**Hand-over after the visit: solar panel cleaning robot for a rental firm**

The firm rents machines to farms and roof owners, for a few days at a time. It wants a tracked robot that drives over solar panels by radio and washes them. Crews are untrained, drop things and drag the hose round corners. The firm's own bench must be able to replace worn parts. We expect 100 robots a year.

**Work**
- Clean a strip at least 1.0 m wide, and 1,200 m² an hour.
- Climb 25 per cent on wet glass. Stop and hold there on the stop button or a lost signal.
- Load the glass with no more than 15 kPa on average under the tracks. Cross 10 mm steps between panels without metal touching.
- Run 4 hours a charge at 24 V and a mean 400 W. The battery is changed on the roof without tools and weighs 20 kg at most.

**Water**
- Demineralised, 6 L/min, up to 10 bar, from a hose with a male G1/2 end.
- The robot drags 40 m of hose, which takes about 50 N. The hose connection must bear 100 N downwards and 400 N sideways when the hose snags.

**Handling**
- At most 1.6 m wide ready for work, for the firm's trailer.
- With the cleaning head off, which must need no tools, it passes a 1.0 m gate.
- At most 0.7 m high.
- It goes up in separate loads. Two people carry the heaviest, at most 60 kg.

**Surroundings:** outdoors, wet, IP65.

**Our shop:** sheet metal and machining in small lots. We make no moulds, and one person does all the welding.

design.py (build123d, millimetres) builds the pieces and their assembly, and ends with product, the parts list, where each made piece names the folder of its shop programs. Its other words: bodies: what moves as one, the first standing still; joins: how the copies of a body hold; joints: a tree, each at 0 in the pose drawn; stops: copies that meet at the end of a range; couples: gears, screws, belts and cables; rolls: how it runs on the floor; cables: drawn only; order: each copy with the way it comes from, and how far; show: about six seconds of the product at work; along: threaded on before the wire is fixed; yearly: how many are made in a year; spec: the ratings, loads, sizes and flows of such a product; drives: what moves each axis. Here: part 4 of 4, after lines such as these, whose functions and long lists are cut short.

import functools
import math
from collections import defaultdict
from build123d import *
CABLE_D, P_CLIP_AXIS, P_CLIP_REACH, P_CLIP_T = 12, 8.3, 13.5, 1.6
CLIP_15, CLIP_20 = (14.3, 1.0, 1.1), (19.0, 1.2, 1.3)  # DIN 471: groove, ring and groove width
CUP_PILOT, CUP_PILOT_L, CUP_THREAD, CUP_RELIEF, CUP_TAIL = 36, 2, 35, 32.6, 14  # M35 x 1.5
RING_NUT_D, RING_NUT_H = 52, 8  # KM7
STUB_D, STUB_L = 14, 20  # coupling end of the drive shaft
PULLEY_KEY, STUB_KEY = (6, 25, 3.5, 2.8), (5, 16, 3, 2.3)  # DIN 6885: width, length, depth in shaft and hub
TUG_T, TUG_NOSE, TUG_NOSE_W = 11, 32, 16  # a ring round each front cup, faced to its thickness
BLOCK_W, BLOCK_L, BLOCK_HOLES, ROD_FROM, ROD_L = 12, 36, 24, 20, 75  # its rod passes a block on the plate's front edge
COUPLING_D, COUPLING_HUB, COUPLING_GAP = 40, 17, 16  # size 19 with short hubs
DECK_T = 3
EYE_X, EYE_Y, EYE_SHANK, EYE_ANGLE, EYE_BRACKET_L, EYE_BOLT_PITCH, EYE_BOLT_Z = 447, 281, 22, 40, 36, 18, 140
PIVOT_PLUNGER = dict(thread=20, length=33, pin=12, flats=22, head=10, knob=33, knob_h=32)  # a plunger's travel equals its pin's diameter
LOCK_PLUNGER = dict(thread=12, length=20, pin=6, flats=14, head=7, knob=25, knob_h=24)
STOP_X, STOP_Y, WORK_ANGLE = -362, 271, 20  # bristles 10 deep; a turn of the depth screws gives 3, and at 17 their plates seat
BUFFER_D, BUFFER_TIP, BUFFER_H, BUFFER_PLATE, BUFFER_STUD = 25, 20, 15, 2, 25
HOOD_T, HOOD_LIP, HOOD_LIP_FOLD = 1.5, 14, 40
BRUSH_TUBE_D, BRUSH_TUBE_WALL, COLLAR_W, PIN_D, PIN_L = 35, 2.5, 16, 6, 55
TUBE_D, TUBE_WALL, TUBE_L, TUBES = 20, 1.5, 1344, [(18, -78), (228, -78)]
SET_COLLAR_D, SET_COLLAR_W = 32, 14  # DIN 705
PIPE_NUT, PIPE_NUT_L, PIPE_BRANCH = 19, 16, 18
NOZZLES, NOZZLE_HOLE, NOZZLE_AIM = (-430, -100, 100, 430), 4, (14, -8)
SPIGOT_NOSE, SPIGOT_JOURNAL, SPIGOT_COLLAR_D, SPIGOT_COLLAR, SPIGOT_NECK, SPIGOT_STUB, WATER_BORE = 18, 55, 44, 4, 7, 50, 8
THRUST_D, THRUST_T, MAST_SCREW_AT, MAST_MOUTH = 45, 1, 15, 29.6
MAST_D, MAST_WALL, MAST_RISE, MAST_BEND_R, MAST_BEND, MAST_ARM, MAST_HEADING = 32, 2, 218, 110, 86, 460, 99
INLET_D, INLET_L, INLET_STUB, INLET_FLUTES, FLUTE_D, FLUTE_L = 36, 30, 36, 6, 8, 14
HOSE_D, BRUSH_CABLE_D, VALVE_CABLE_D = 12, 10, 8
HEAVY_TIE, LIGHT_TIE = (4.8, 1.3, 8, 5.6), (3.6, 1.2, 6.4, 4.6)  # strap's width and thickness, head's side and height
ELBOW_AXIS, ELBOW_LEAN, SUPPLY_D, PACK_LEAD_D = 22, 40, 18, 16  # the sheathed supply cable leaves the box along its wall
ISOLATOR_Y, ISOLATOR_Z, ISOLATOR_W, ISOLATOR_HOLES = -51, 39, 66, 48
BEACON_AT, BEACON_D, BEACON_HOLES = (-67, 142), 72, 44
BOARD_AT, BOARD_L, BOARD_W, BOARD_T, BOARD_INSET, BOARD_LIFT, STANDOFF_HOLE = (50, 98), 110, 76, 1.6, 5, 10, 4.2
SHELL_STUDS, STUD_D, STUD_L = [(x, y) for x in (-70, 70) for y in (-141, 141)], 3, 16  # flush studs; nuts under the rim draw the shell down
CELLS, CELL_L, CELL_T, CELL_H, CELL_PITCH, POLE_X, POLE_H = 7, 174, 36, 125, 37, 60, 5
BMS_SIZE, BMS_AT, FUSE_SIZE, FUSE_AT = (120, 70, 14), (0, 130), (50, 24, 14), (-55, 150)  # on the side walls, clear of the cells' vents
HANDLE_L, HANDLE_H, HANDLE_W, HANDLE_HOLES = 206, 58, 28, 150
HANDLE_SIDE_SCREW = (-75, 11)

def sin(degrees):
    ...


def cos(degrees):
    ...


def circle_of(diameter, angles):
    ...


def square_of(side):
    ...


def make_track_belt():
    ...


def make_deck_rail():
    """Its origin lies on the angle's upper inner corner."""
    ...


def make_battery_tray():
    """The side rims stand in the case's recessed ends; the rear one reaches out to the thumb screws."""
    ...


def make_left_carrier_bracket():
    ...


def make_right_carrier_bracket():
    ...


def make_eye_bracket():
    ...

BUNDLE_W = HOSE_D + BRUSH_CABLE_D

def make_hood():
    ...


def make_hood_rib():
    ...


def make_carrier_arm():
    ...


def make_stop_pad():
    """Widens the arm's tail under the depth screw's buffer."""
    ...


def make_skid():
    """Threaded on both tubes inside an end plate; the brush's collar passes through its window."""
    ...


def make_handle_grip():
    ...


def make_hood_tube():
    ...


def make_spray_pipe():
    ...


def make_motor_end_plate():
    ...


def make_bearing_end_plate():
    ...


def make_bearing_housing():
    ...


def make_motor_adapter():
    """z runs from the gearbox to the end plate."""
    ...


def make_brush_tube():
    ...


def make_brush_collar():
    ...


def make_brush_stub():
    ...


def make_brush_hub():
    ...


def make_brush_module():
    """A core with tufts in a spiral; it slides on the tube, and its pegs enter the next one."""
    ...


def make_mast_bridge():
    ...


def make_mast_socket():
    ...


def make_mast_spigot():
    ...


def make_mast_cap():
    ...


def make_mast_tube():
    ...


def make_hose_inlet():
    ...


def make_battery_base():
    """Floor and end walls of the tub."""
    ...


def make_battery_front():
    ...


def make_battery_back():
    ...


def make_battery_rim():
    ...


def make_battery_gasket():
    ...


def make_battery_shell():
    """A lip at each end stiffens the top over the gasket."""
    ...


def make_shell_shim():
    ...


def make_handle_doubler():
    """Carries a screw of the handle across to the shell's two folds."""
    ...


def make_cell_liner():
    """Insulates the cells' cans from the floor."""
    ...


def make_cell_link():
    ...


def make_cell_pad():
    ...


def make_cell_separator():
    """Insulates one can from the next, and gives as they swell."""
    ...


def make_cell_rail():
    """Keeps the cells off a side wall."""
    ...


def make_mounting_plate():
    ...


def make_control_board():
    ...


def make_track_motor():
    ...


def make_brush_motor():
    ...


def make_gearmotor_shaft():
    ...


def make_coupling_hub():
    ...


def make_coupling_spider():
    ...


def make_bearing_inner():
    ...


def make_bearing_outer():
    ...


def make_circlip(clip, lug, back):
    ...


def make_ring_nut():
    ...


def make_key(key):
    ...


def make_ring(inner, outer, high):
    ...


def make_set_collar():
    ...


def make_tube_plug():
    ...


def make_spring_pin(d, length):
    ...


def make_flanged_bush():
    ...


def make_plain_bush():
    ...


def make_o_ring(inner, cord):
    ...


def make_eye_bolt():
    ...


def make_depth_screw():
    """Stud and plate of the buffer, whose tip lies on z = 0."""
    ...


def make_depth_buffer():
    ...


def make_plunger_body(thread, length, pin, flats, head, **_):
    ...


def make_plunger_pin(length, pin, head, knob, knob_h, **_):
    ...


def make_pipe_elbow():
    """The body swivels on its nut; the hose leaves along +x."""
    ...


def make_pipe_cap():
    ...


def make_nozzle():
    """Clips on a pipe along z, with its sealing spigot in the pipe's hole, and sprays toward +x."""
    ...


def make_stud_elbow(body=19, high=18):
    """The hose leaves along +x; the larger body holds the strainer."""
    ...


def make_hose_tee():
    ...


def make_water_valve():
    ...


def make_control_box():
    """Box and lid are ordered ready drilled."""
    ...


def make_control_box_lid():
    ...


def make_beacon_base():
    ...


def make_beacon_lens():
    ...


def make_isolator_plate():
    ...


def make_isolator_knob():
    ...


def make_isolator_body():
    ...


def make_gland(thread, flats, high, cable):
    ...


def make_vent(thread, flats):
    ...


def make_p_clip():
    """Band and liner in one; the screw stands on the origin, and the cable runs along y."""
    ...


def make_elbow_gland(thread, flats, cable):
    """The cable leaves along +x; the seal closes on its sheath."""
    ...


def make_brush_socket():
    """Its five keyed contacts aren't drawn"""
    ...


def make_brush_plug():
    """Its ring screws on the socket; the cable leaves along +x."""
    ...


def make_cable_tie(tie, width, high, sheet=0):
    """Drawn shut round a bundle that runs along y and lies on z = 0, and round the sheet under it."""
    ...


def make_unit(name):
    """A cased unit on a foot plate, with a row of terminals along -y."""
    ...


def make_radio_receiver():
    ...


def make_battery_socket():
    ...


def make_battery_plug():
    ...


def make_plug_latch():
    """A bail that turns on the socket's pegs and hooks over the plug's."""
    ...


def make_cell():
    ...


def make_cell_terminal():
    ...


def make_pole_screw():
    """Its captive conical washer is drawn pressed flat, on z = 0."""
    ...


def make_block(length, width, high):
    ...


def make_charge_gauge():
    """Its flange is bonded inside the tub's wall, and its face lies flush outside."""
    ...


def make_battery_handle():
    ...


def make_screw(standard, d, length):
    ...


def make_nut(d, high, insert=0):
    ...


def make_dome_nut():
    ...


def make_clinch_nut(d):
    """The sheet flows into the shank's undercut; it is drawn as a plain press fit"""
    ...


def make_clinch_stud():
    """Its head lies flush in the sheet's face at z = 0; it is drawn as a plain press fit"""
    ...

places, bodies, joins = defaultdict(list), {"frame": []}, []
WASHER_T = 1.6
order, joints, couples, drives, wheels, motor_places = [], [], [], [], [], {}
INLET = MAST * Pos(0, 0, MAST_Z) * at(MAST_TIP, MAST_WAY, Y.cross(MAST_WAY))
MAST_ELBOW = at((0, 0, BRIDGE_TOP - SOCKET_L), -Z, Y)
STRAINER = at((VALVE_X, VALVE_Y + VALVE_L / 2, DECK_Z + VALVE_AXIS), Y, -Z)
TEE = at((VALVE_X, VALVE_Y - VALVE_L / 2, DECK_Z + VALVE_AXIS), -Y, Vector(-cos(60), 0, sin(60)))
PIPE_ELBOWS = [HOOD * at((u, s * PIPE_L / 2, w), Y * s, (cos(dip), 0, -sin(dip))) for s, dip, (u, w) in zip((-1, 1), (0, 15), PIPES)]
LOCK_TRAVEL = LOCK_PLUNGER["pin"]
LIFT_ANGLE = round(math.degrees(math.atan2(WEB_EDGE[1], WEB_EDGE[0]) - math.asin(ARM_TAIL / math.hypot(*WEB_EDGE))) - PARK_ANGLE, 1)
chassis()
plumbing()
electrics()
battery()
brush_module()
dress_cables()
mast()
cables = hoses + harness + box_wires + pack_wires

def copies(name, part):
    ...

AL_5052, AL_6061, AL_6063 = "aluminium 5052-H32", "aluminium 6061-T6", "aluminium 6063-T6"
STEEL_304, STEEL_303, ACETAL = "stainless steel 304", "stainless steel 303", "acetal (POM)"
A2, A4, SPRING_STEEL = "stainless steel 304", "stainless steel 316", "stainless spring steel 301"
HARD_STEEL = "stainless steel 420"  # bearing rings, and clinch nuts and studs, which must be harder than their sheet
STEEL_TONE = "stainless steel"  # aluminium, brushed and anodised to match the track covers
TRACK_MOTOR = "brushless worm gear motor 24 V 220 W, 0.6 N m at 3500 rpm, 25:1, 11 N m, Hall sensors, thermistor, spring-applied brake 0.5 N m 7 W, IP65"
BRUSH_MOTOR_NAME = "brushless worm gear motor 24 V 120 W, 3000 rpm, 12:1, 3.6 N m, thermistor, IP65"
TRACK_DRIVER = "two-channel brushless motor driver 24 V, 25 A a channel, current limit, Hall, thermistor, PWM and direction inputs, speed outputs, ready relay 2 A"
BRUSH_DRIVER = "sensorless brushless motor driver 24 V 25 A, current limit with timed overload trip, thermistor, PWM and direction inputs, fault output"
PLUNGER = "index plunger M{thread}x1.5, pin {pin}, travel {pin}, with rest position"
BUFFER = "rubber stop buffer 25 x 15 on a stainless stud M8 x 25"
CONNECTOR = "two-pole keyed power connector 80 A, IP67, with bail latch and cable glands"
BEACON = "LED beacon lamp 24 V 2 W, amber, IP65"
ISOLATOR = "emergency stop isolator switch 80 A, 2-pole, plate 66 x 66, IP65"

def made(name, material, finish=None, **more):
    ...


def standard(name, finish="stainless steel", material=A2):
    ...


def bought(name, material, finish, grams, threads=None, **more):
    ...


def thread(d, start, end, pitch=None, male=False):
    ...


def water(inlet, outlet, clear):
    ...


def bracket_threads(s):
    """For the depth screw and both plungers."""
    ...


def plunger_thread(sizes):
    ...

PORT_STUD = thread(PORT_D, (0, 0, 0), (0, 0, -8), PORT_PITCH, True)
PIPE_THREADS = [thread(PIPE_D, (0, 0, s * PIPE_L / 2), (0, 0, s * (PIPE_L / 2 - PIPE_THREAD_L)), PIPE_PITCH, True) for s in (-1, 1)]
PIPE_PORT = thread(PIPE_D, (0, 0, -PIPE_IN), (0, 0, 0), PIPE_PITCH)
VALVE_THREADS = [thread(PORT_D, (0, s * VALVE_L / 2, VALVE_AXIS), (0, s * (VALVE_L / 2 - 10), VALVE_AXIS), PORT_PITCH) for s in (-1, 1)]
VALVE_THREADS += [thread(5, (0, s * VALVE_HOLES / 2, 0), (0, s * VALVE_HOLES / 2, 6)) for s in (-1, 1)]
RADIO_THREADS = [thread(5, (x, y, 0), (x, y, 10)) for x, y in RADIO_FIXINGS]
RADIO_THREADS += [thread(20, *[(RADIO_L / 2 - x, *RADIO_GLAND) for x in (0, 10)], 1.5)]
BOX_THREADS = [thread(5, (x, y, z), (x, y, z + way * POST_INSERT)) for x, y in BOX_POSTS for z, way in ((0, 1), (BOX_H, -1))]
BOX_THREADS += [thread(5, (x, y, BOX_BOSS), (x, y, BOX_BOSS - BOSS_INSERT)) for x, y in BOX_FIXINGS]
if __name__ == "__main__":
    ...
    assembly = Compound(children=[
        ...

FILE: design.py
        *copies("Deck rail", make_deck_rail()),  # Deck rail
        *copies("Battery tray", make_battery_tray()),  # Battery tray
        *copies("Left carrier bracket", make_left_carrier_bracket()),  # Left carrier bracket
        *copies("Right carrier bracket", make_right_carrier_bracket()),  # Right carrier bracket
        *copies("Eye bracket", make_eye_bracket()),  # Eye bracket
        *copies("Hood", make_hood()),  # Hood
        *copies("Carrier arm", make_carrier_arm()),  # Carrier arm
        *copies("Stop pad", make_stop_pad()),  # Stop pad
        *copies("Hood rib", make_hood_rib()),  # Hood rib
        *copies("Hood tube", make_hood_tube()),  # Hood tube
        *copies("Spray pipe", make_spray_pipe()),  # Spray pipe
        *copies("Motor end plate", make_motor_end_plate()),  # Motor end plate
        *copies("Bearing end plate", make_bearing_end_plate()),  # Bearing end plate
        *copies("Skid", make_skid()),  # Skid
        *copies("Bearing housing", make_bearing_housing()),  # Bearing housing
        *copies("Motor adapter", make_motor_adapter()),  # Motor adapter
        *copies("Brush tube", make_brush_tube()),  # Brush tube
        *copies("Brush collar", make_brush_collar()),  # Brush collar
        *copies("Brush stub", make_brush_stub()),  # Brush stub
        *copies("Brush hub", make_brush_hub()),  # Brush hub
        *copies("Mast bridge", make_mast_bridge()),  # Mast bridge
        *copies("Mast socket", make_mast_socket()),  # Mast socket
        *copies("Mast spigot", make_mast_spigot()),  # Mast spigot
        *copies("Mast cap", make_mast_cap()),  # Mast cap
        *copies("Mast tube", make_mast_tube()),  # Mast tube
        *copies("Hose inlet", make_hose_inlet()),  # Hose inlet
        *copies("Battery base", make_battery_base()),  # Battery base
        *copies("Battery front", make_battery_front()),  # Battery front
        *copies("Battery back", make_battery_back()),  # Battery back
        *copies("Battery rim", make_battery_rim()),  # Battery rim
        *copies("Battery shell", make_battery_shell()),  # Battery shell
        *copies("Shell shim", make_shell_shim()),  # Shell shim
        *copies("Battery gasket", make_battery_gasket()),  # Battery gasket
        *copies("Handle doubler", make_handle_doubler()),  # Handle doubler
        *copies("Cell liner", make_cell_liner()),  # Cell liner
        *copies("Cell link", make_cell_link()),  # Cell link
        *copies("Cell pad", make_cell_pad()),  # Cell pad
        *copies("Cell separator", make_cell_separator()),  # Cell separator
        *copies("Cell rail", make_cell_rail()),  # Cell rail
        *copies("Mounting plate", make_mounting_plate()),  # Mounting plate
        *copies("Control board", make_control_board()),  # Control board
        *copies("Track belt", make_track_belt()),  # Track belt
        *copies("Track motor", make_track_motor()),  # Track motor
        *copies("Track motor shaft", make_gearmotor_shaft()),  # Track motor shaft
        *copies("Brush motor", make_brush_motor()),  # Brush motor
        *copies("Brush motor shaft", make_gearmotor_shaft()),  # Brush motor shaft
        *copies("Coupling hub", make_coupling_hub()),  # Coupling hub
        *copies("Coupling spider", make_coupling_spider()),  # Coupling spider
        *copies("Bearing inner ring", make_bearing_inner()),  # Bearing inner ring
        *copies("Bearing outer ring", make_bearing_outer()),  # Bearing outer ring
        *copies("Circlip 15", make_circlip(CLIP_15, 3.6, 2.2)),  # Circlip 15
        *copies("Circlip 20", make_circlip(CLIP_20, 4, 2.6)),  # Circlip 20
        *copies("Ring nut, thread lock", make_ring_nut()),  # Ring nut, thread lock
        *copies("Pulley key", make_key(PULLEY_KEY)),  # Pulley key
        *copies("Coupling key", make_key(STUB_KEY)),  # Coupling key
        *copies("Eye bolt", make_eye_bolt()),  # Eye bolt
        *copies("Brush module", make_brush_module()),  # Brush module
        *copies("Spring pin", make_spring_pin(PIN_D, PIN_L)),  # Spring pin
        *copies("Set collar", make_set_collar()),  # Set collar
        *copies("Tube plug", make_tube_plug()),  # Tube plug
        *copies("Handle grip", make_handle_grip()),  # Handle grip
        *copies("Nozzle", make_nozzle()),  # Nozzle
        *copies("Pipe elbow", make_pipe_elbow()),  # Pipe elbow
        *copies("Pipe cap", make_pipe_cap()),  # Pipe cap
        *copies("Mast elbow", make_stud_elbow()),  # Mast elbow
        *copies("Strainer", make_stud_elbow(28, 26)),  # Strainer
        *copies("Hose tee", make_hose_tee()),  # Hose tee
        *copies("Water valve", make_water_valve()),  # Water valve
        *copies("Flanged bush", make_flanged_bush()),  # Flanged bush
        *copies("Plain bush", make_plain_bush()),  # Plain bush
        *copies("O-ring 11", make_o_ring(11, 2)),  # O-ring 11
        *copies("Thrust washer", make_ring(MAST_D + 0.2, THRUST_D, THRUST_T)),  # Thrust washer
        *copies("Parking lock", make_plunger_body(**LOCK_PLUNGER)),  # Parking lock
        *copies("Parking lock pin", make_plunger_pin(**LOCK_PLUNGER)),  # Parking lock pin
        *copies("Pivot plunger", make_plunger_body(**PIVOT_PLUNGER)),  # Pivot plunger
        *copies("Pivot plunger pin", make_plunger_pin(**PIVOT_PLUNGER)),  # Pivot plunger pin
        *copies("Plunger nut M12", make_nut(12, 6)),  # Plunger nut M12
        *copies("Plunger nut M20", make_nut(20, 10)),  # Plunger nut M20
        *copies("Depth screw", make_depth_screw()),  # Depth screw
        *copies("Depth buffer", make_depth_buffer()),  # Depth buffer
        *copies("Control box", make_control_box()),  # Control box
        *copies("Control box lid", make_control_box_lid()),  # Control box lid
        *copies("Beacon base", make_beacon_base()),  # Beacon base
        *copies("Beacon lens", make_beacon_lens()),  # Beacon lens
        *copies("Isolator body", make_isolator_body()),  # Isolator body
        *copies("Isolator plate", make_isolator_plate()),  # Isolator plate
        *copies("Isolator knob", make_isolator_knob()),  # Isolator knob
        *copies("Gland M25", make_gland(25, 30, 30, 16)),  # Gland M25
        *copies("Elbow gland", make_elbow_gland(25, 30, SUPPLY_D)),  # Elbow gland
        *copies("Receiver gland", make_elbow_gland(20, 24, CABLE_D)),  # Receiver gland
        *copies("Gland M16", make_gland(16, 19, 25, VALVE_CABLE_D)),  # Gland M16
        *copies("Brush socket", make_brush_socket()),  # Brush socket
        *copies("Brush plug", make_brush_plug()),  # Brush plug
        *copies("Vent", make_vent(12, 17)),  # Vent
        *copies("Pack vent", make_vent(25, 30)),  # Pack vent
        *copies("Gland nut M25", make_nut(25, 6)),  # Gland nut M25
        *copies("Gland nut M20", make_nut(20, 6)),  # Gland nut M20
        *copies("Gland nut M16", make_nut(16, 5)),  # Gland nut M16
        *copies("Gland nut M12", make_nut(12, 5)),  # Gland nut M12
        *copies("P-clip", make_p_clip()),  # P-clip
        *copies("Hood tie", make_cable_tie(HEAVY_TIE, BUNDLE_W, HOSE_D, HOOD_T)),  # Hood tie
        *copies("Bundle tie", make_cable_tie(LIGHT_TIE, BUNDLE_W, HOSE_D)),  # Bundle tie
        *copies("Deck tie", make_cable_tie(LIGHT_TIE, VALVE_CABLE_D, VALVE_CABLE_D, DECK_T)),  # Deck tie
        *copies("Track driver", make_unit("Track driver")),  # Track driver
        *copies("Brush driver", make_unit("Brush driver")),  # Brush driver
        *copies("Contactor", make_unit("Contactor")),  # Contactor
        *copies("Fuse block", make_unit("Fuse block")),  # Fuse block
        *copies("Board standoff", make_ring(3, STANDOFF_HOLE, BOARD_LIFT)),  # Board standoff
        *copies("Radio receiver", make_radio_receiver()),  # Radio receiver
        *copies("Battery socket", make_battery_socket()),  # Battery socket
        *copies("Battery plug", make_battery_plug()),  # Battery plug
        *copies("Plug latch", make_plug_latch()),  # Plug latch
        *copies("Cell", make_cell()),  # Cell
        *copies("Cell terminal", make_cell_terminal()),  # Cell terminal
        *copies("Pole screw, thread lock", make_pole_screw()),  # Pole screw, thread lock
        *copies("Battery management board", make_block(*BMS_SIZE)),  # Battery management board
        *copies("Battery fuse", make_block(*FUSE_SIZE)),  # Battery fuse
        *copies("Charge gauge", make_charge_gauge()),  # Charge gauge
        *copies("Battery handle", make_battery_handle()),  # Battery handle
        *copies("Thumb screw", make_screw("DIN464", 5, 10)),  # Thumb screw
        *copies("Bonded seal", make_ring(6.7, 11, 1)),  # Bonded seal
        *copies("Washer M8", make_ring(8.4, 16, WASHER_T)),  # Washer M8
        *copies("Lock nut M3", make_nut(3, 2.4, 1.6)),  # Lock nut M3
        *copies("Nut M8", make_nut(8, 6.8)),  # Nut M8
        *copies("Dome nut M6", make_dome_nut()),  # Dome nut M6
        *copies("Lock nut M5", make_nut(5, 4.7, 1.5)),  # Lock nut M5
        *copies("Lock nut M6", make_nut(6, 5.2, 1.8)),  # Lock nut M6
        *copies("Lock nut M8", make_nut(8, 6.8, 2.4)),  # Lock nut M8
        *copies("Clinch nut M4", make_clinch_nut(4)),  # Clinch nut M4
        *copies("Clinch nut M5", make_clinch_nut(5)),  # Clinch nut M5
        *copies("Clinch nut M6", make_clinch_nut(6)),  # Clinch nut M6
        *copies("Clinch stud M3", make_clinch_stud()),  # Clinch stud M3
        *copies("Bolt M6x16, thread lock", make_screw("ISO4017", 6, 16)),  # Bolt M6x16, thread lock
        *copies("Tension rod, thread lock", make_screw("ROD", 6, ROD_L)),  # Tension rod, thread lock
        *copies("Screw M3x12", make_screw("ISO4762", 3, 12)),  # Screw M3x12
        *copies("Screw M3x6", make_screw("ISO4762", 3, 6)),  # Screw M3x6
        *copies("Screw M4x16", make_screw("ISO4762", 4, 16)),  # Screw M4x16
        *copies("Screw M4x16 countersunk, thread lock", make_screw("ISO10642", 4, 16)),  # Screw M4x16 countersunk, thread lock
        *copies("Screw M4x6 button", make_screw("ISO7380", 4, 6)),  # Screw M4x6 button
        *copies("Screw M4x8", make_screw("ISO4762", 4, 8)),  # Screw M4x8
        *copies("Screw M4x8 button, thread lock", make_screw("ISO7380", 4, 8)),  # Screw M4x8 button, thread lock
        *copies("Screw M4x8, thread lock", make_screw("ISO4762", 4, 8)),  # Screw M4x8, thread lock
        *copies("Screw M5x10", make_screw("ISO4762", 5, 10)),  # Screw M5x10
        *copies("Screw M5x12", make_screw("ISO4762", 5, 12)),  # Screw M5x12
        *copies("Screw M5x20 button", make_screw("ISO7380", 5, 20)),  # Screw M5x20 button
        *copies("Screw M5x35", make_screw("ISO4762", 5, 35)),  # Screw M5x35
        *copies("Screw M5x40 countersunk, thread lock", make_screw("ISO10642", 5, 40)),  # Screw M5x40 countersunk, thread lock
        *copies("Screw M5x6 button, thread lock", make_screw("ISO7380", 5, 6)),  # Screw M5x6 button, thread lock
        *copies("Screw M5x8 button, thread lock", make_screw("ISO7380", 5, 8)),  # Screw M5x8 button, thread lock
        *copies("Screw M5x8, thread lock", make_screw("ISO4762", 5, 8)),  # Screw M5x8, thread lock
        *copies("Screw M6x12 button, thread lock", make_screw("ISO7380", 6, 12)),  # Screw M6x12 button, thread lock
        *copies("Screw M6x16 button, thread lock", make_screw("ISO7380", 6, 16)),  # Screw M6x16 button, thread lock
        *copies("Screw M6x20, thread lock", make_screw("ISO4762", 6, 20)),  # Screw M6x20, thread lock
        *copies("Screw M6x25", make_screw("ISO4762", 6, 25)),  # Screw M6x25
        *copies("Screw M6x30, thread lock", make_screw("ISO4762", 6, 30)),  # Screw M6x30, thread lock
        *copies("Screw M6x60, thread lock", make_screw("ISO4762", 6, 60)),  # Screw M6x60, thread lock
        *copies("Screw M6x8, thread lock", make_screw("ISO4762", 6, 8)),  # Screw M6x8, thread lock
        *copies("Set screw M5x8, thread lock", make_screw("ISO4026", 5, 8)),  # Set screw M5x8, thread lock
        *copies("Set screw M6x8, thread lock", make_screw("ISO4026", 6, 8)),  # Set screw M6x8, thread lock
    ])

product = {
    "name": "Tracked solar panel cleaning robot",
    "yearly": 100,
    "pieces": {
        **made("Outer plate", AL_5052),
        **made("Inner plate", AL_5052),
        **made("Track cover", STEEL_304),
        **made("Plate spacer", AL_6061),
        **made("Plate dowel", AL_6061),
        **made("Bearing cup", AL_6061),
        **made("Idler cup", AL_6061),
        **made("Axle", STEEL_303),
        **made("Drive shaft", STEEL_303),
        **made("Track pulley", AL_6061),
        **made("Road wheel", ACETAL, "black plastic"),
        **made("Middle roller", ACETAL, "black plastic"),
        **made("Tension block", AL_6061),
        **made("Tension tug", AL_5052, threads=[thread(6, (TUG_NOSE, 0, TUG_T / 2), (ROD_FROM, 0, TUG_T / 2))]),
        **made("Motor bell", AL_6061),
        **made("Cross tube", AL_6063),
        **made("Cross plate", AL_5052),
        **made("Deck", AL_5052),
        **made("Deck rail", AL_6063),
        **made("Battery tray", AL_5052),
        **made("Left carrier bracket", AL_6061, threads=bracket_threads(1)),
        **made("Right carrier bracket", AL_6061, threads=bracket_threads(-1)),
        **made("Eye bracket", AL_6061),
        **made("Hood", AL_5052, STEEL_TONE),
        **made("Carrier arm", STEEL_304),
        **made("Stop pad", STEEL_304),
        **made("Hood rib", STEEL_304),
        **made("Hood tube", STEEL_304),
        **made("Spray pipe", STEEL_304, threads=PIPE_THREADS),
        **made("Motor end plate", AL_5052, STEEL_TONE),
        **made("Bearing end plate", AL_5052, STEEL_TONE),
        **made("Skid", ACETAL, "white plastic"),
        **made("Bearing housing", AL_6061),
        **made("Motor adapter", AL_6061),
        **made("Brush tube", AL_6063),
        **made("Brush collar", AL_6061),
        **made("Brush stub", STEEL_303),
        **made("Brush hub", STEEL_303),
        **made("Mast bridge", AL_5052, "#124a94 paint"),
        **made("Mast socket", AL_6061),
        **made("Mast spigot", STEEL_303),
        **made("Mast cap", AL_6061),
        **made("Mast tube", AL_6061),
        **made("Hose inlet", AL_6061, "black anodised aluminium"),
        **made("Battery base", AL_5052, STEEL_TONE),
        **made("Battery front", AL_5052),
        **made("Battery back", AL_5052),
        **made("Battery rim", AL_5052),
        **made("Battery shell", STEEL_304),
        **made("Shell shim", STEEL_304),
        **made("Battery gasket", "foam", "black foam"),
        **made("Handle doubler", AL_5052),
        **made("Cell liner", "PC", "black plastic"),
        **made("Cell link", "copper", "tin"),
        **made("Cell pad", "foam", "black foam"),
        **made("Cell separator", "foam", "black foam"),
        **made("Cell rail", "PVC", "grey plastic"),
        **made("Mounting plate", AL_5052),
        **made("Control board", "FR4", "green plastic"),
        "Track belt": bought("track belt T10, 100 wide, 1880 long, steel cords, centre guide, Shore A38 EPDM tread in slit pads", "rubber EPDM", "black rubber", 3600, flexible=True),
        "Track motor": bought(TRACK_MOTOR, "aluminium", "zinc steel", 2400),
        "Track motor shaft": bought(TRACK_MOTOR, "stainless steel", "stainless steel", 150),
        "Brush motor": bought(BRUSH_MOTOR_NAME, "aluminium", "zinc steel", 1900),
        "Brush motor shaft": bought(BRUSH_MOTOR_NAME, "stainless steel", "stainless steel", 150),
        "Coupling hub": bought("jaw coupling hub, size 19, short, bore 14 with keyway", "aluminium", "aluminium", 60, [thread(5, (0, STUB_D / 2, -COUPLING_HUB / 2), (0, COUPLING_D / 2, -COUPLING_HUB / 2))]),
        "Coupling spider": bought("jaw coupling spider, size 19, 98 Shore A, 17 N m, 34 N m peak", "TPU", "red plastic", 8),
        "Bearing inner ring": standard("BEARING 6902", material=HARD_STEEL),
        "Bearing outer ring": standard("BEARING 6902", "black rubber", HARD_STEEL),  # drawn with its seals and balls
        "Circlip 15": bought("shaft circlip DIN 471 15 x 1, groove 14.3 x 1.1", SPRING_STEEL, "stainless steel", 0.7, flexible=True),
        "Circlip 20": bought("shaft circlip DIN 471 20 x 1.2, groove 19 x 1.3", SPRING_STEEL, "stainless steel", 1.3, flexible=True),
        "Ring nut, thread lock": bought("slotted ring nut KM7, M35 x 1.5", A2, "stainless steel", 60, [thread(CUP_THREAD, (0, 0, 0), (0, 0, RING_NUT_H), 1.5)]),
        "Pulley key": bought("parallel key DIN6885 A 6 x 6 x 25", A2, "stainless steel", 6.7),
        "Coupling key": bought("parallel key DIN6885 A 5 x 5 x 16", A2, "stainless steel", 2.9),
        "Eye bolt": bought("eye bolt M8, head as DIN 580, long shank 22, 140 kg, stainless A2", A2, "stainless steel", 51, [thread(8, (0, 0, -EYE_SHANK), (0, 0, 0), male=True)]),
        "Brush module": bought("roller brush module 160 x 100, glass-filled PP core with drive pegs that slides on a 35 tube, nylon bristles 0.2 in a spiral", "nylon bristle", "white plastic", 190),
        "Spring pin": bought("spring pin ISO 8752 6 x 55", SPRING_STEEL, "stainless steel", 7),
        "Set collar": bought("set collar DIN 705 A 20", A2, "stainless steel", 50, [thread(6, (TUBE_D / 2, 0, SET_COLLAR_W / 2), (SET_COLLAR_D / 2, 0, SET_COLLAR_W / 2))]),
        "Tube plug": bought("ribbed plug for 20 x 1.5 tube", "LDPE", "black plastic", 1),
        "Handle grip": bought("clip-on edge trim with steel spine, for 4 mm plate", "rubber EPDM", "black rubber", 18),
        "Nozzle": bought("clip-on flat fan nozzle for 12 mm pipe, with sealing spigot, 110 degrees, 0.75 L/min at 3 bar, 10 bar at most", ACETAL, "black plastic", 3),
        "Pipe elbow": bought("swivel push-in elbow, female M12 x 1 with EPDM flat seal, 12 mm tube, 16 bar", A4, "stainless steel", 75, [PIPE_PORT]),
        "Pipe cap": bought("screw cap, female M12 x 1 with EPDM flat seal, 16 bar", A4, "stainless steel", 34, [PIPE_PORT]),
        "Mast elbow": bought("push-in elbow G3/8 with O-ring, 12 mm tube, 16 bar", A4, "stainless steel", 70, [PORT_STUD]),
        "Strainer": bought("angle strainer G3/8 with O-ring, 12 mm tube, 16 bar", A4, "stainless steel", 120, [PORT_STUD]),
        "Hose tee": bought("push-in run tee G3/8 with O-ring, 12 mm tube, 16 bar", A4, "stainless steel", 90, [PORT_STUD]),
        "Water valve": bought("solenoid water valve 24 V 8 W, G3/8, 16 bar, IP65", A4, "black plastic", 320, VALVE_THREADS),
        "Flanged bush": bought("flanged plain bush 25 x 28 x 16.5, flange 35, plastic", "filled pa6 with solid lubricant", "dark grey plastic", 3.7),
        "Plain bush": bought("plain sleeve bush 25 x 28 x 20, plastic", "filled pa6 with solid lubricant", "dark grey plastic", 3.6),
        "O-ring 11": standard("ORING 11x2", "black rubber", "rubber EPDM"),
        "Thrust washer": bought("thrust washer 32 x 45 x 1, plastic", "filled pa6 with solid lubricant", "dark grey plastic", 1.1),
        "Parking lock": bought(PLUNGER.format(**LOCK_PLUNGER), A2, "stainless steel", 16, plunger_thread(LOCK_PLUNGER)),
        "Parking lock pin": bought(PLUNGER.format(**LOCK_PLUNGER), A2, "black plastic", 16),
        "Pivot plunger": bought(PLUNGER.format(**PIVOT_PLUNGER), A2, "stainless steel", 66, plunger_thread(PIVOT_PLUNGER)),
        "Pivot plunger pin": bought(PLUNGER.format(**PIVOT_PLUNGER), A2, "black plastic", 66),
        "Plunger nut M12": standard("ISO4035 M12x1.5"),
        "Plunger nut M20": standard("ISO4035 M20x1.5"),
        "Depth screw": bought(BUFFER, A2, "stainless steel", 17, [thread(8, (0, 0, BUFFER_H), (0, 0, BUFFER_H + BUFFER_STUD), male=True)]),
        "Depth buffer": bought(BUFFER, "rubber EPDM", "black rubber", 6),
        "Control box": bought("junction box 380 x 300 x 120, IP65, base", "ASA", "#d3d7d4 plastic", 1050, BOX_THREADS),
        "Control box lid": bought("junction box 380 x 300 x 120, IP65, lid with gasket", "ASA", "#d3d7d4 plastic", 600),
        "Beacon base": bought(BEACON, "PC", "black plastic", 50, [thread(4, (x, y, 0), (x, y, 9)) for x, y in circle_of(BEACON_HOLES, (0, 180))]),
        "Beacon lens": bought(BEACON, "PC", "#f07c10 plastic", 25),
        "Isolator body": bought(ISOLATOR, "PA6", "black plastic", 170, [thread(4, (x, y, 0), (x, y, -12)) for x, y in square_of(ISOLATOR_HOLES)]),
        "Isolator plate": bought(ISOLATOR, "PC", "#e8b820 plastic", 30),
        "Isolator knob": bought(ISOLATOR, "PC", "#9c1420 plastic", 25),
        "Gland M25": bought("cable gland M25 x 1.5, cable 11 to 17 mm, nylon, IP68", "PA6", "black plastic", 16, [thread(25, (0, 0, 0), (0, 0, -9), 1.5, True)]),
        "Elbow gland": bought("swivel elbow cable gland M25 x 1.5, cable 13 to 18 mm, nylon, IP68", "PA6", "black plastic", 24, [thread(25, (0, 0, 0), (0, 0, -9), 1.5, True)]),
        "Receiver gland": bought("swivel elbow cable gland M20 x 1.5, cable 7 to 13 mm, nylon, IP68", "PA6", "black plastic", 16, [thread(20, (0, 0, 0), (0, 0, -9), 1.5, True)]),
        "Gland M16": bought("cable gland M16 x 1.5, cable 5 to 9 mm, nylon, IP68", "PA6", "black plastic", 7, [thread(16, (0, 0, 0), (0, 0, -9), 1.5, True)]),
        "Brush socket": bought("keyed circular panel socket M20, 5 poles, 20 A, IP67", "PA6", "black plastic", 14, [thread(20, (0, 0, 0), (0, 0, -10), 1.5, True), thread(18, (0, 0, 4), (0, 0, 14), 1, True)]),
        "Brush plug": bought("keyed circular elbow plug with screw ring, 5 poles, 20 A, cable 8 to 11 mm, IP67", "PA6", "black plastic", 26, [thread(18, (0, 0, 5), (0, 0, 14), 1)]),
        "Vent": bought("pressure vent M12 x 1.5 with membrane and O-ring, IP67", "PA6", "black plastic", 2, [thread(12, (0, 0, 0), (0, 0, -9), 1.5, True)]),
        "Pack vent": bought("pressure vent M25 x 1.5 with membrane and O-ring, IP67", "PA6", "black plastic", 8, [thread(25, (0, 0, 0), (0, 0, -9), 1.5, True)]),
        "Gland nut M25": bought("gland lock nut M25 x 1.5", "PA6", "black plastic", 3, [thread(25, (0, 0, 0), (0, 0, 6), 1.5)]),
        "Gland nut M20": bought("gland lock nut M20 x 1.5", "PA6", "black plastic", 2.5, [thread(20, (0, 0, 0), (0, 0, 6), 1.5)]),
        "Gland nut M16": bought("gland lock nut M16 x 1.5", "PA6", "black plastic", 1.5, [thread(16, (0, 0, 0), (0, 0, 5), 1.5)]),
        "Gland nut M12": bought("gland lock nut M12 x 1.5", "PA6", "black plastic", 1, [thread(12, (0, 0, 0), (0, 0, 5), 1.5)]),
        "P-clip": bought("P-clip 12 mm, band 12 wide, rubber-lined stainless steel, M5", A2, "black rubber", 7),
        "Hood tie": bought("cable tie 4.8 x 200, nylon, UV-proof, 220 N", "PA6", "black plastic", 1, flexible=True),
        "Bundle tie": bought("cable tie 3.6 x 200, nylon, UV-proof, 180 N", "PA6", "black plastic", 0.5, flexible=True),
        "Deck tie": bought("cable tie 3.6 x 140, nylon, UV-proof, 180 N", "PA6", "black plastic", 0.4, flexible=True),
        "Track driver": bought(TRACK_DRIVER, "aluminium", "aluminium", 220),
        "Brush driver": bought(BRUSH_DRIVER, "aluminium", "aluminium", 130),
        "Contactor": bought("DC contactor 100 A, coil 24 V 4 W", "PBT-GF30 V0", "black plastic", 180),
        "Fuse block": bought("fuse block 100 A with negative bus, three separate ways: 70 A bolt-down, 15 A and 3 A blade fuses", "PBT-GF30 V0", "black plastic", 150),
        "Board standoff": standard("STANDOFF M3x10"),
        "Radio receiver": bought("radio remote control receiver 24 V 3 W, serial output and stop relay, IP65", "PA6-GF30", "#e4e6e4 plastic", 750, RADIO_THREADS),
        "Battery socket": bought(CONNECTOR, "PC", "light grey plastic", 65),
        "Battery plug": bought(CONNECTOR, "PC", "light grey plastic", 55),
        "Plug latch": bought(CONNECTOR, A2, "stainless steel", 9),
        "Cell": bought("lithium-ion prismatic battery cell 3.7 V 72 Ah, 266 Wh", "aluminium", "blue plastic", 1600, [thread(6, (s * POLE_X, 0, CELL_H + POLE_H), (s * POLE_X, 0, CELL_H + POLE_H - 9)) for s in (-1, 1)]),
        "Cell terminal": bought("crimp ring terminal M6, 10 mm2", "copper", "tin", 4),
        "Pole screw, thread lock": bought("socket screw M6 x 10 with captive conical spring washer, DIN 6900-5", A2, "stainless steel", 6.5, [thread(6, (0, 0, 0), (0, 0, -8.5), male=True)]),
        "Battery management board": bought("battery protection module (BMS) 7S 100 A with thermistor and balancing", "aluminium", "aluminium", 160),
        "Battery fuse": bought("bolt-down fuse 80 A in its holder", "PBT-GF30 V0", "black plastic", 35),
        "Charge gauge": bought("LED charge gauge 24 V, potted, IP67, for bonding behind a panel", "PC", "black plastic", 8),
        "Battery handle": bought("bridge handle, holes 150 apart, 1000 N", "PA6-GF30", "black plastic", 120, [thread(5, *[(x - HANDLE_W / 2, *HANDLE_SIDE_SCREW) for x in (0, 9)])]),
        "Thumb screw": bought("knurled thumb screw DIN 464 M5 x 10", A2, "stainless steel", 16, [thread(5, (0, 0, 0), (0, 0, -10), male=True)]),
        "Bonded seal": bought("bonded seal M6, 6.7 x 11 x 1, stainless with nitrile lip", A2, "stainless steel", 0.4),
        "Washer M8": standard("ISO7089 M8"),
        "Lock nut M3": standard("ISO10511 M3"),
        "Nut M8": standard("ISO4032 M8"),
        "Dome nut M6": standard("DIN1587 M6"),
        "Lock nut M5": standard("ISO7040 M5"),
        "Lock nut M6": standard("ISO7040 M6"),
        "Lock nut M8": standard("ISO7040 M8"),
        "Clinch nut M4": standard("CLINCH M4", material=HARD_STEEL),
        "Clinch nut M5": standard("CLINCH M5", material=HARD_STEEL),
        "Clinch nut M6": standard("CLINCH M6", material=HARD_STEEL),
        "Clinch stud M3": standard(f"STUD M{STUD_D}x{STUD_L}", material=HARD_STEEL),
        "Bolt M6x16, thread lock": standard("ISO4017 M6x16"),
        "Tension rod, thread lock": standard(f"ROD M6x{ROD_L}"),
        "Screw M3x12": standard("ISO4762 M3x12"),
        "Screw M3x6": standard("ISO4762 M3x6"),
        "Screw M4x16": standard("ISO4762 M4x16"),
        "Screw M4x16 countersunk, thread lock": standard("ISO10642 M4x16"),
        "Screw M4x6 button": standard("ISO7380 M4x6"),
        "Screw M4x8": standard("ISO4762 M4x8"),
        "Screw M4x8 button, thread lock": standard("ISO7380 M4x8"),
        "Screw M4x8, thread lock": standard("ISO4762 M4x8"),
        "Screw M5x10": standard("ISO4762 M5x10"),
        "Screw M5x12": standard("ISO4762 M5x12"),
        "Screw M5x20 button": standard("ISO7380 M5x20"),
        "Screw M5x35": standard("ISO4762 M5x35"),
        "Screw M5x40 countersunk, thread lock": standard("ISO10642 M5x40"),
        "Screw M5x6 button, thread lock": standard("ISO7380 M5x6"),
        "Screw M5x8 button, thread lock": standard("ISO7380 M5x8"),
        "Screw M5x8, thread lock": standard("ISO4762 M5x8"),
        "Screw M6x12 button, thread lock": standard("ISO7380 M6x12"),
        "Screw M6x16 button, thread lock": standard("ISO7380 M6x16"),
        "Screw M6x20, thread lock": standard("ISO4762 M6x20"),
        "Screw M6x25": standard("ISO4762 M6x25"),
        "Screw M6x30, thread lock": standard("ISO4762 M6x30"),
        "Screw M6x60, thread lock": standard("ISO4762 M6x60"),
        "Screw M6x8, thread lock": standard("ISO4762 M6x8"),
        "Set screw M5x8, thread lock": standard("ISO4026 M5x8"),
        "Set screw M6x8, thread lock": standard("ISO4026 M6x8"),
    },
    "bodies": bodies,
    "joins": joins,
    "joints": joints,
    "stops": [
        {"joint": "carrier", "at": WORK_ANGLE, "between": ["Stop pad-1", "Depth buffer-1"]},
        {"joint": "carrier", "at": -LIFT_ANGLE, "between": ["Carrier arm-1", "Left carrier bracket-1"]},
    ],
    "couples": couples,
    "drives": drives,
    "rolls": {"along": [-1, 0, 0], "wheels": wheels},
    "cables": cables,
    "order": order,
    "show": [
        {"move": {"left lock": LOCK_TRAVEL, "right lock": LOCK_TRAVEL}, "seconds": 0.4},
        {"move": {"carrier": WORK_ANGLE}, "seconds": 1},
        {"move": {"brush": 720, "mast": -60}, "seconds": 1, "steady": True},
        {"move": {"roll": 900, "brush": 3600, "mast": -130}, "seconds": 3, "steady": True},
        {"move": {"carrier": 0}, "seconds": 1},
    ],
    "spec": {
        "grams": 72000,
        "size": [None, None, 600], "volts": 24, "watts": 400, "run_hours": 4, "ip": 65, "use": "outdoor, wet",
        "mates": [["Hose inlet-1", "G1/2"]],
        "flows": [  # from fitting to fitting; the hoses lie between them
            water(INLET * Pos(0, 0, INLET_L - 2), MAST_ELBOW * Pos(32, 0, 18), WATER_BORE - 1),
            water(STRAINER * Pos(32, 0, 26), TEE * Pos(0, 0, 50), WATER_BORE - 1),
            *[water(elbow * Pos(32, 0, PIPE_BRANCH), nozzle * Pos(15, 0, 0), 1) for elbow, nozzle in zip(PIPE_ELBOWS, places["Nozzle"][::len(NOZZLES)])],
        ],
        "loads": [
            {"in": "Mast tube-1", "bar": 10},
            {"on": "Hose inlet-1", "newtons": 100, "way": [0, 0, -1]},  # the hose that hangs on the mast
            {"on": "Hose inlet-1", "newtons": 400, "way": [round(cos(MAST_HEADING), 3), round(sin(MAST_HEADING), 3), 0]},  # it snags, and both tracks pull
            {"on": "Battery handle-1", "newtons": 300, "way": [0, 0, 1]},
        ],
    },
}
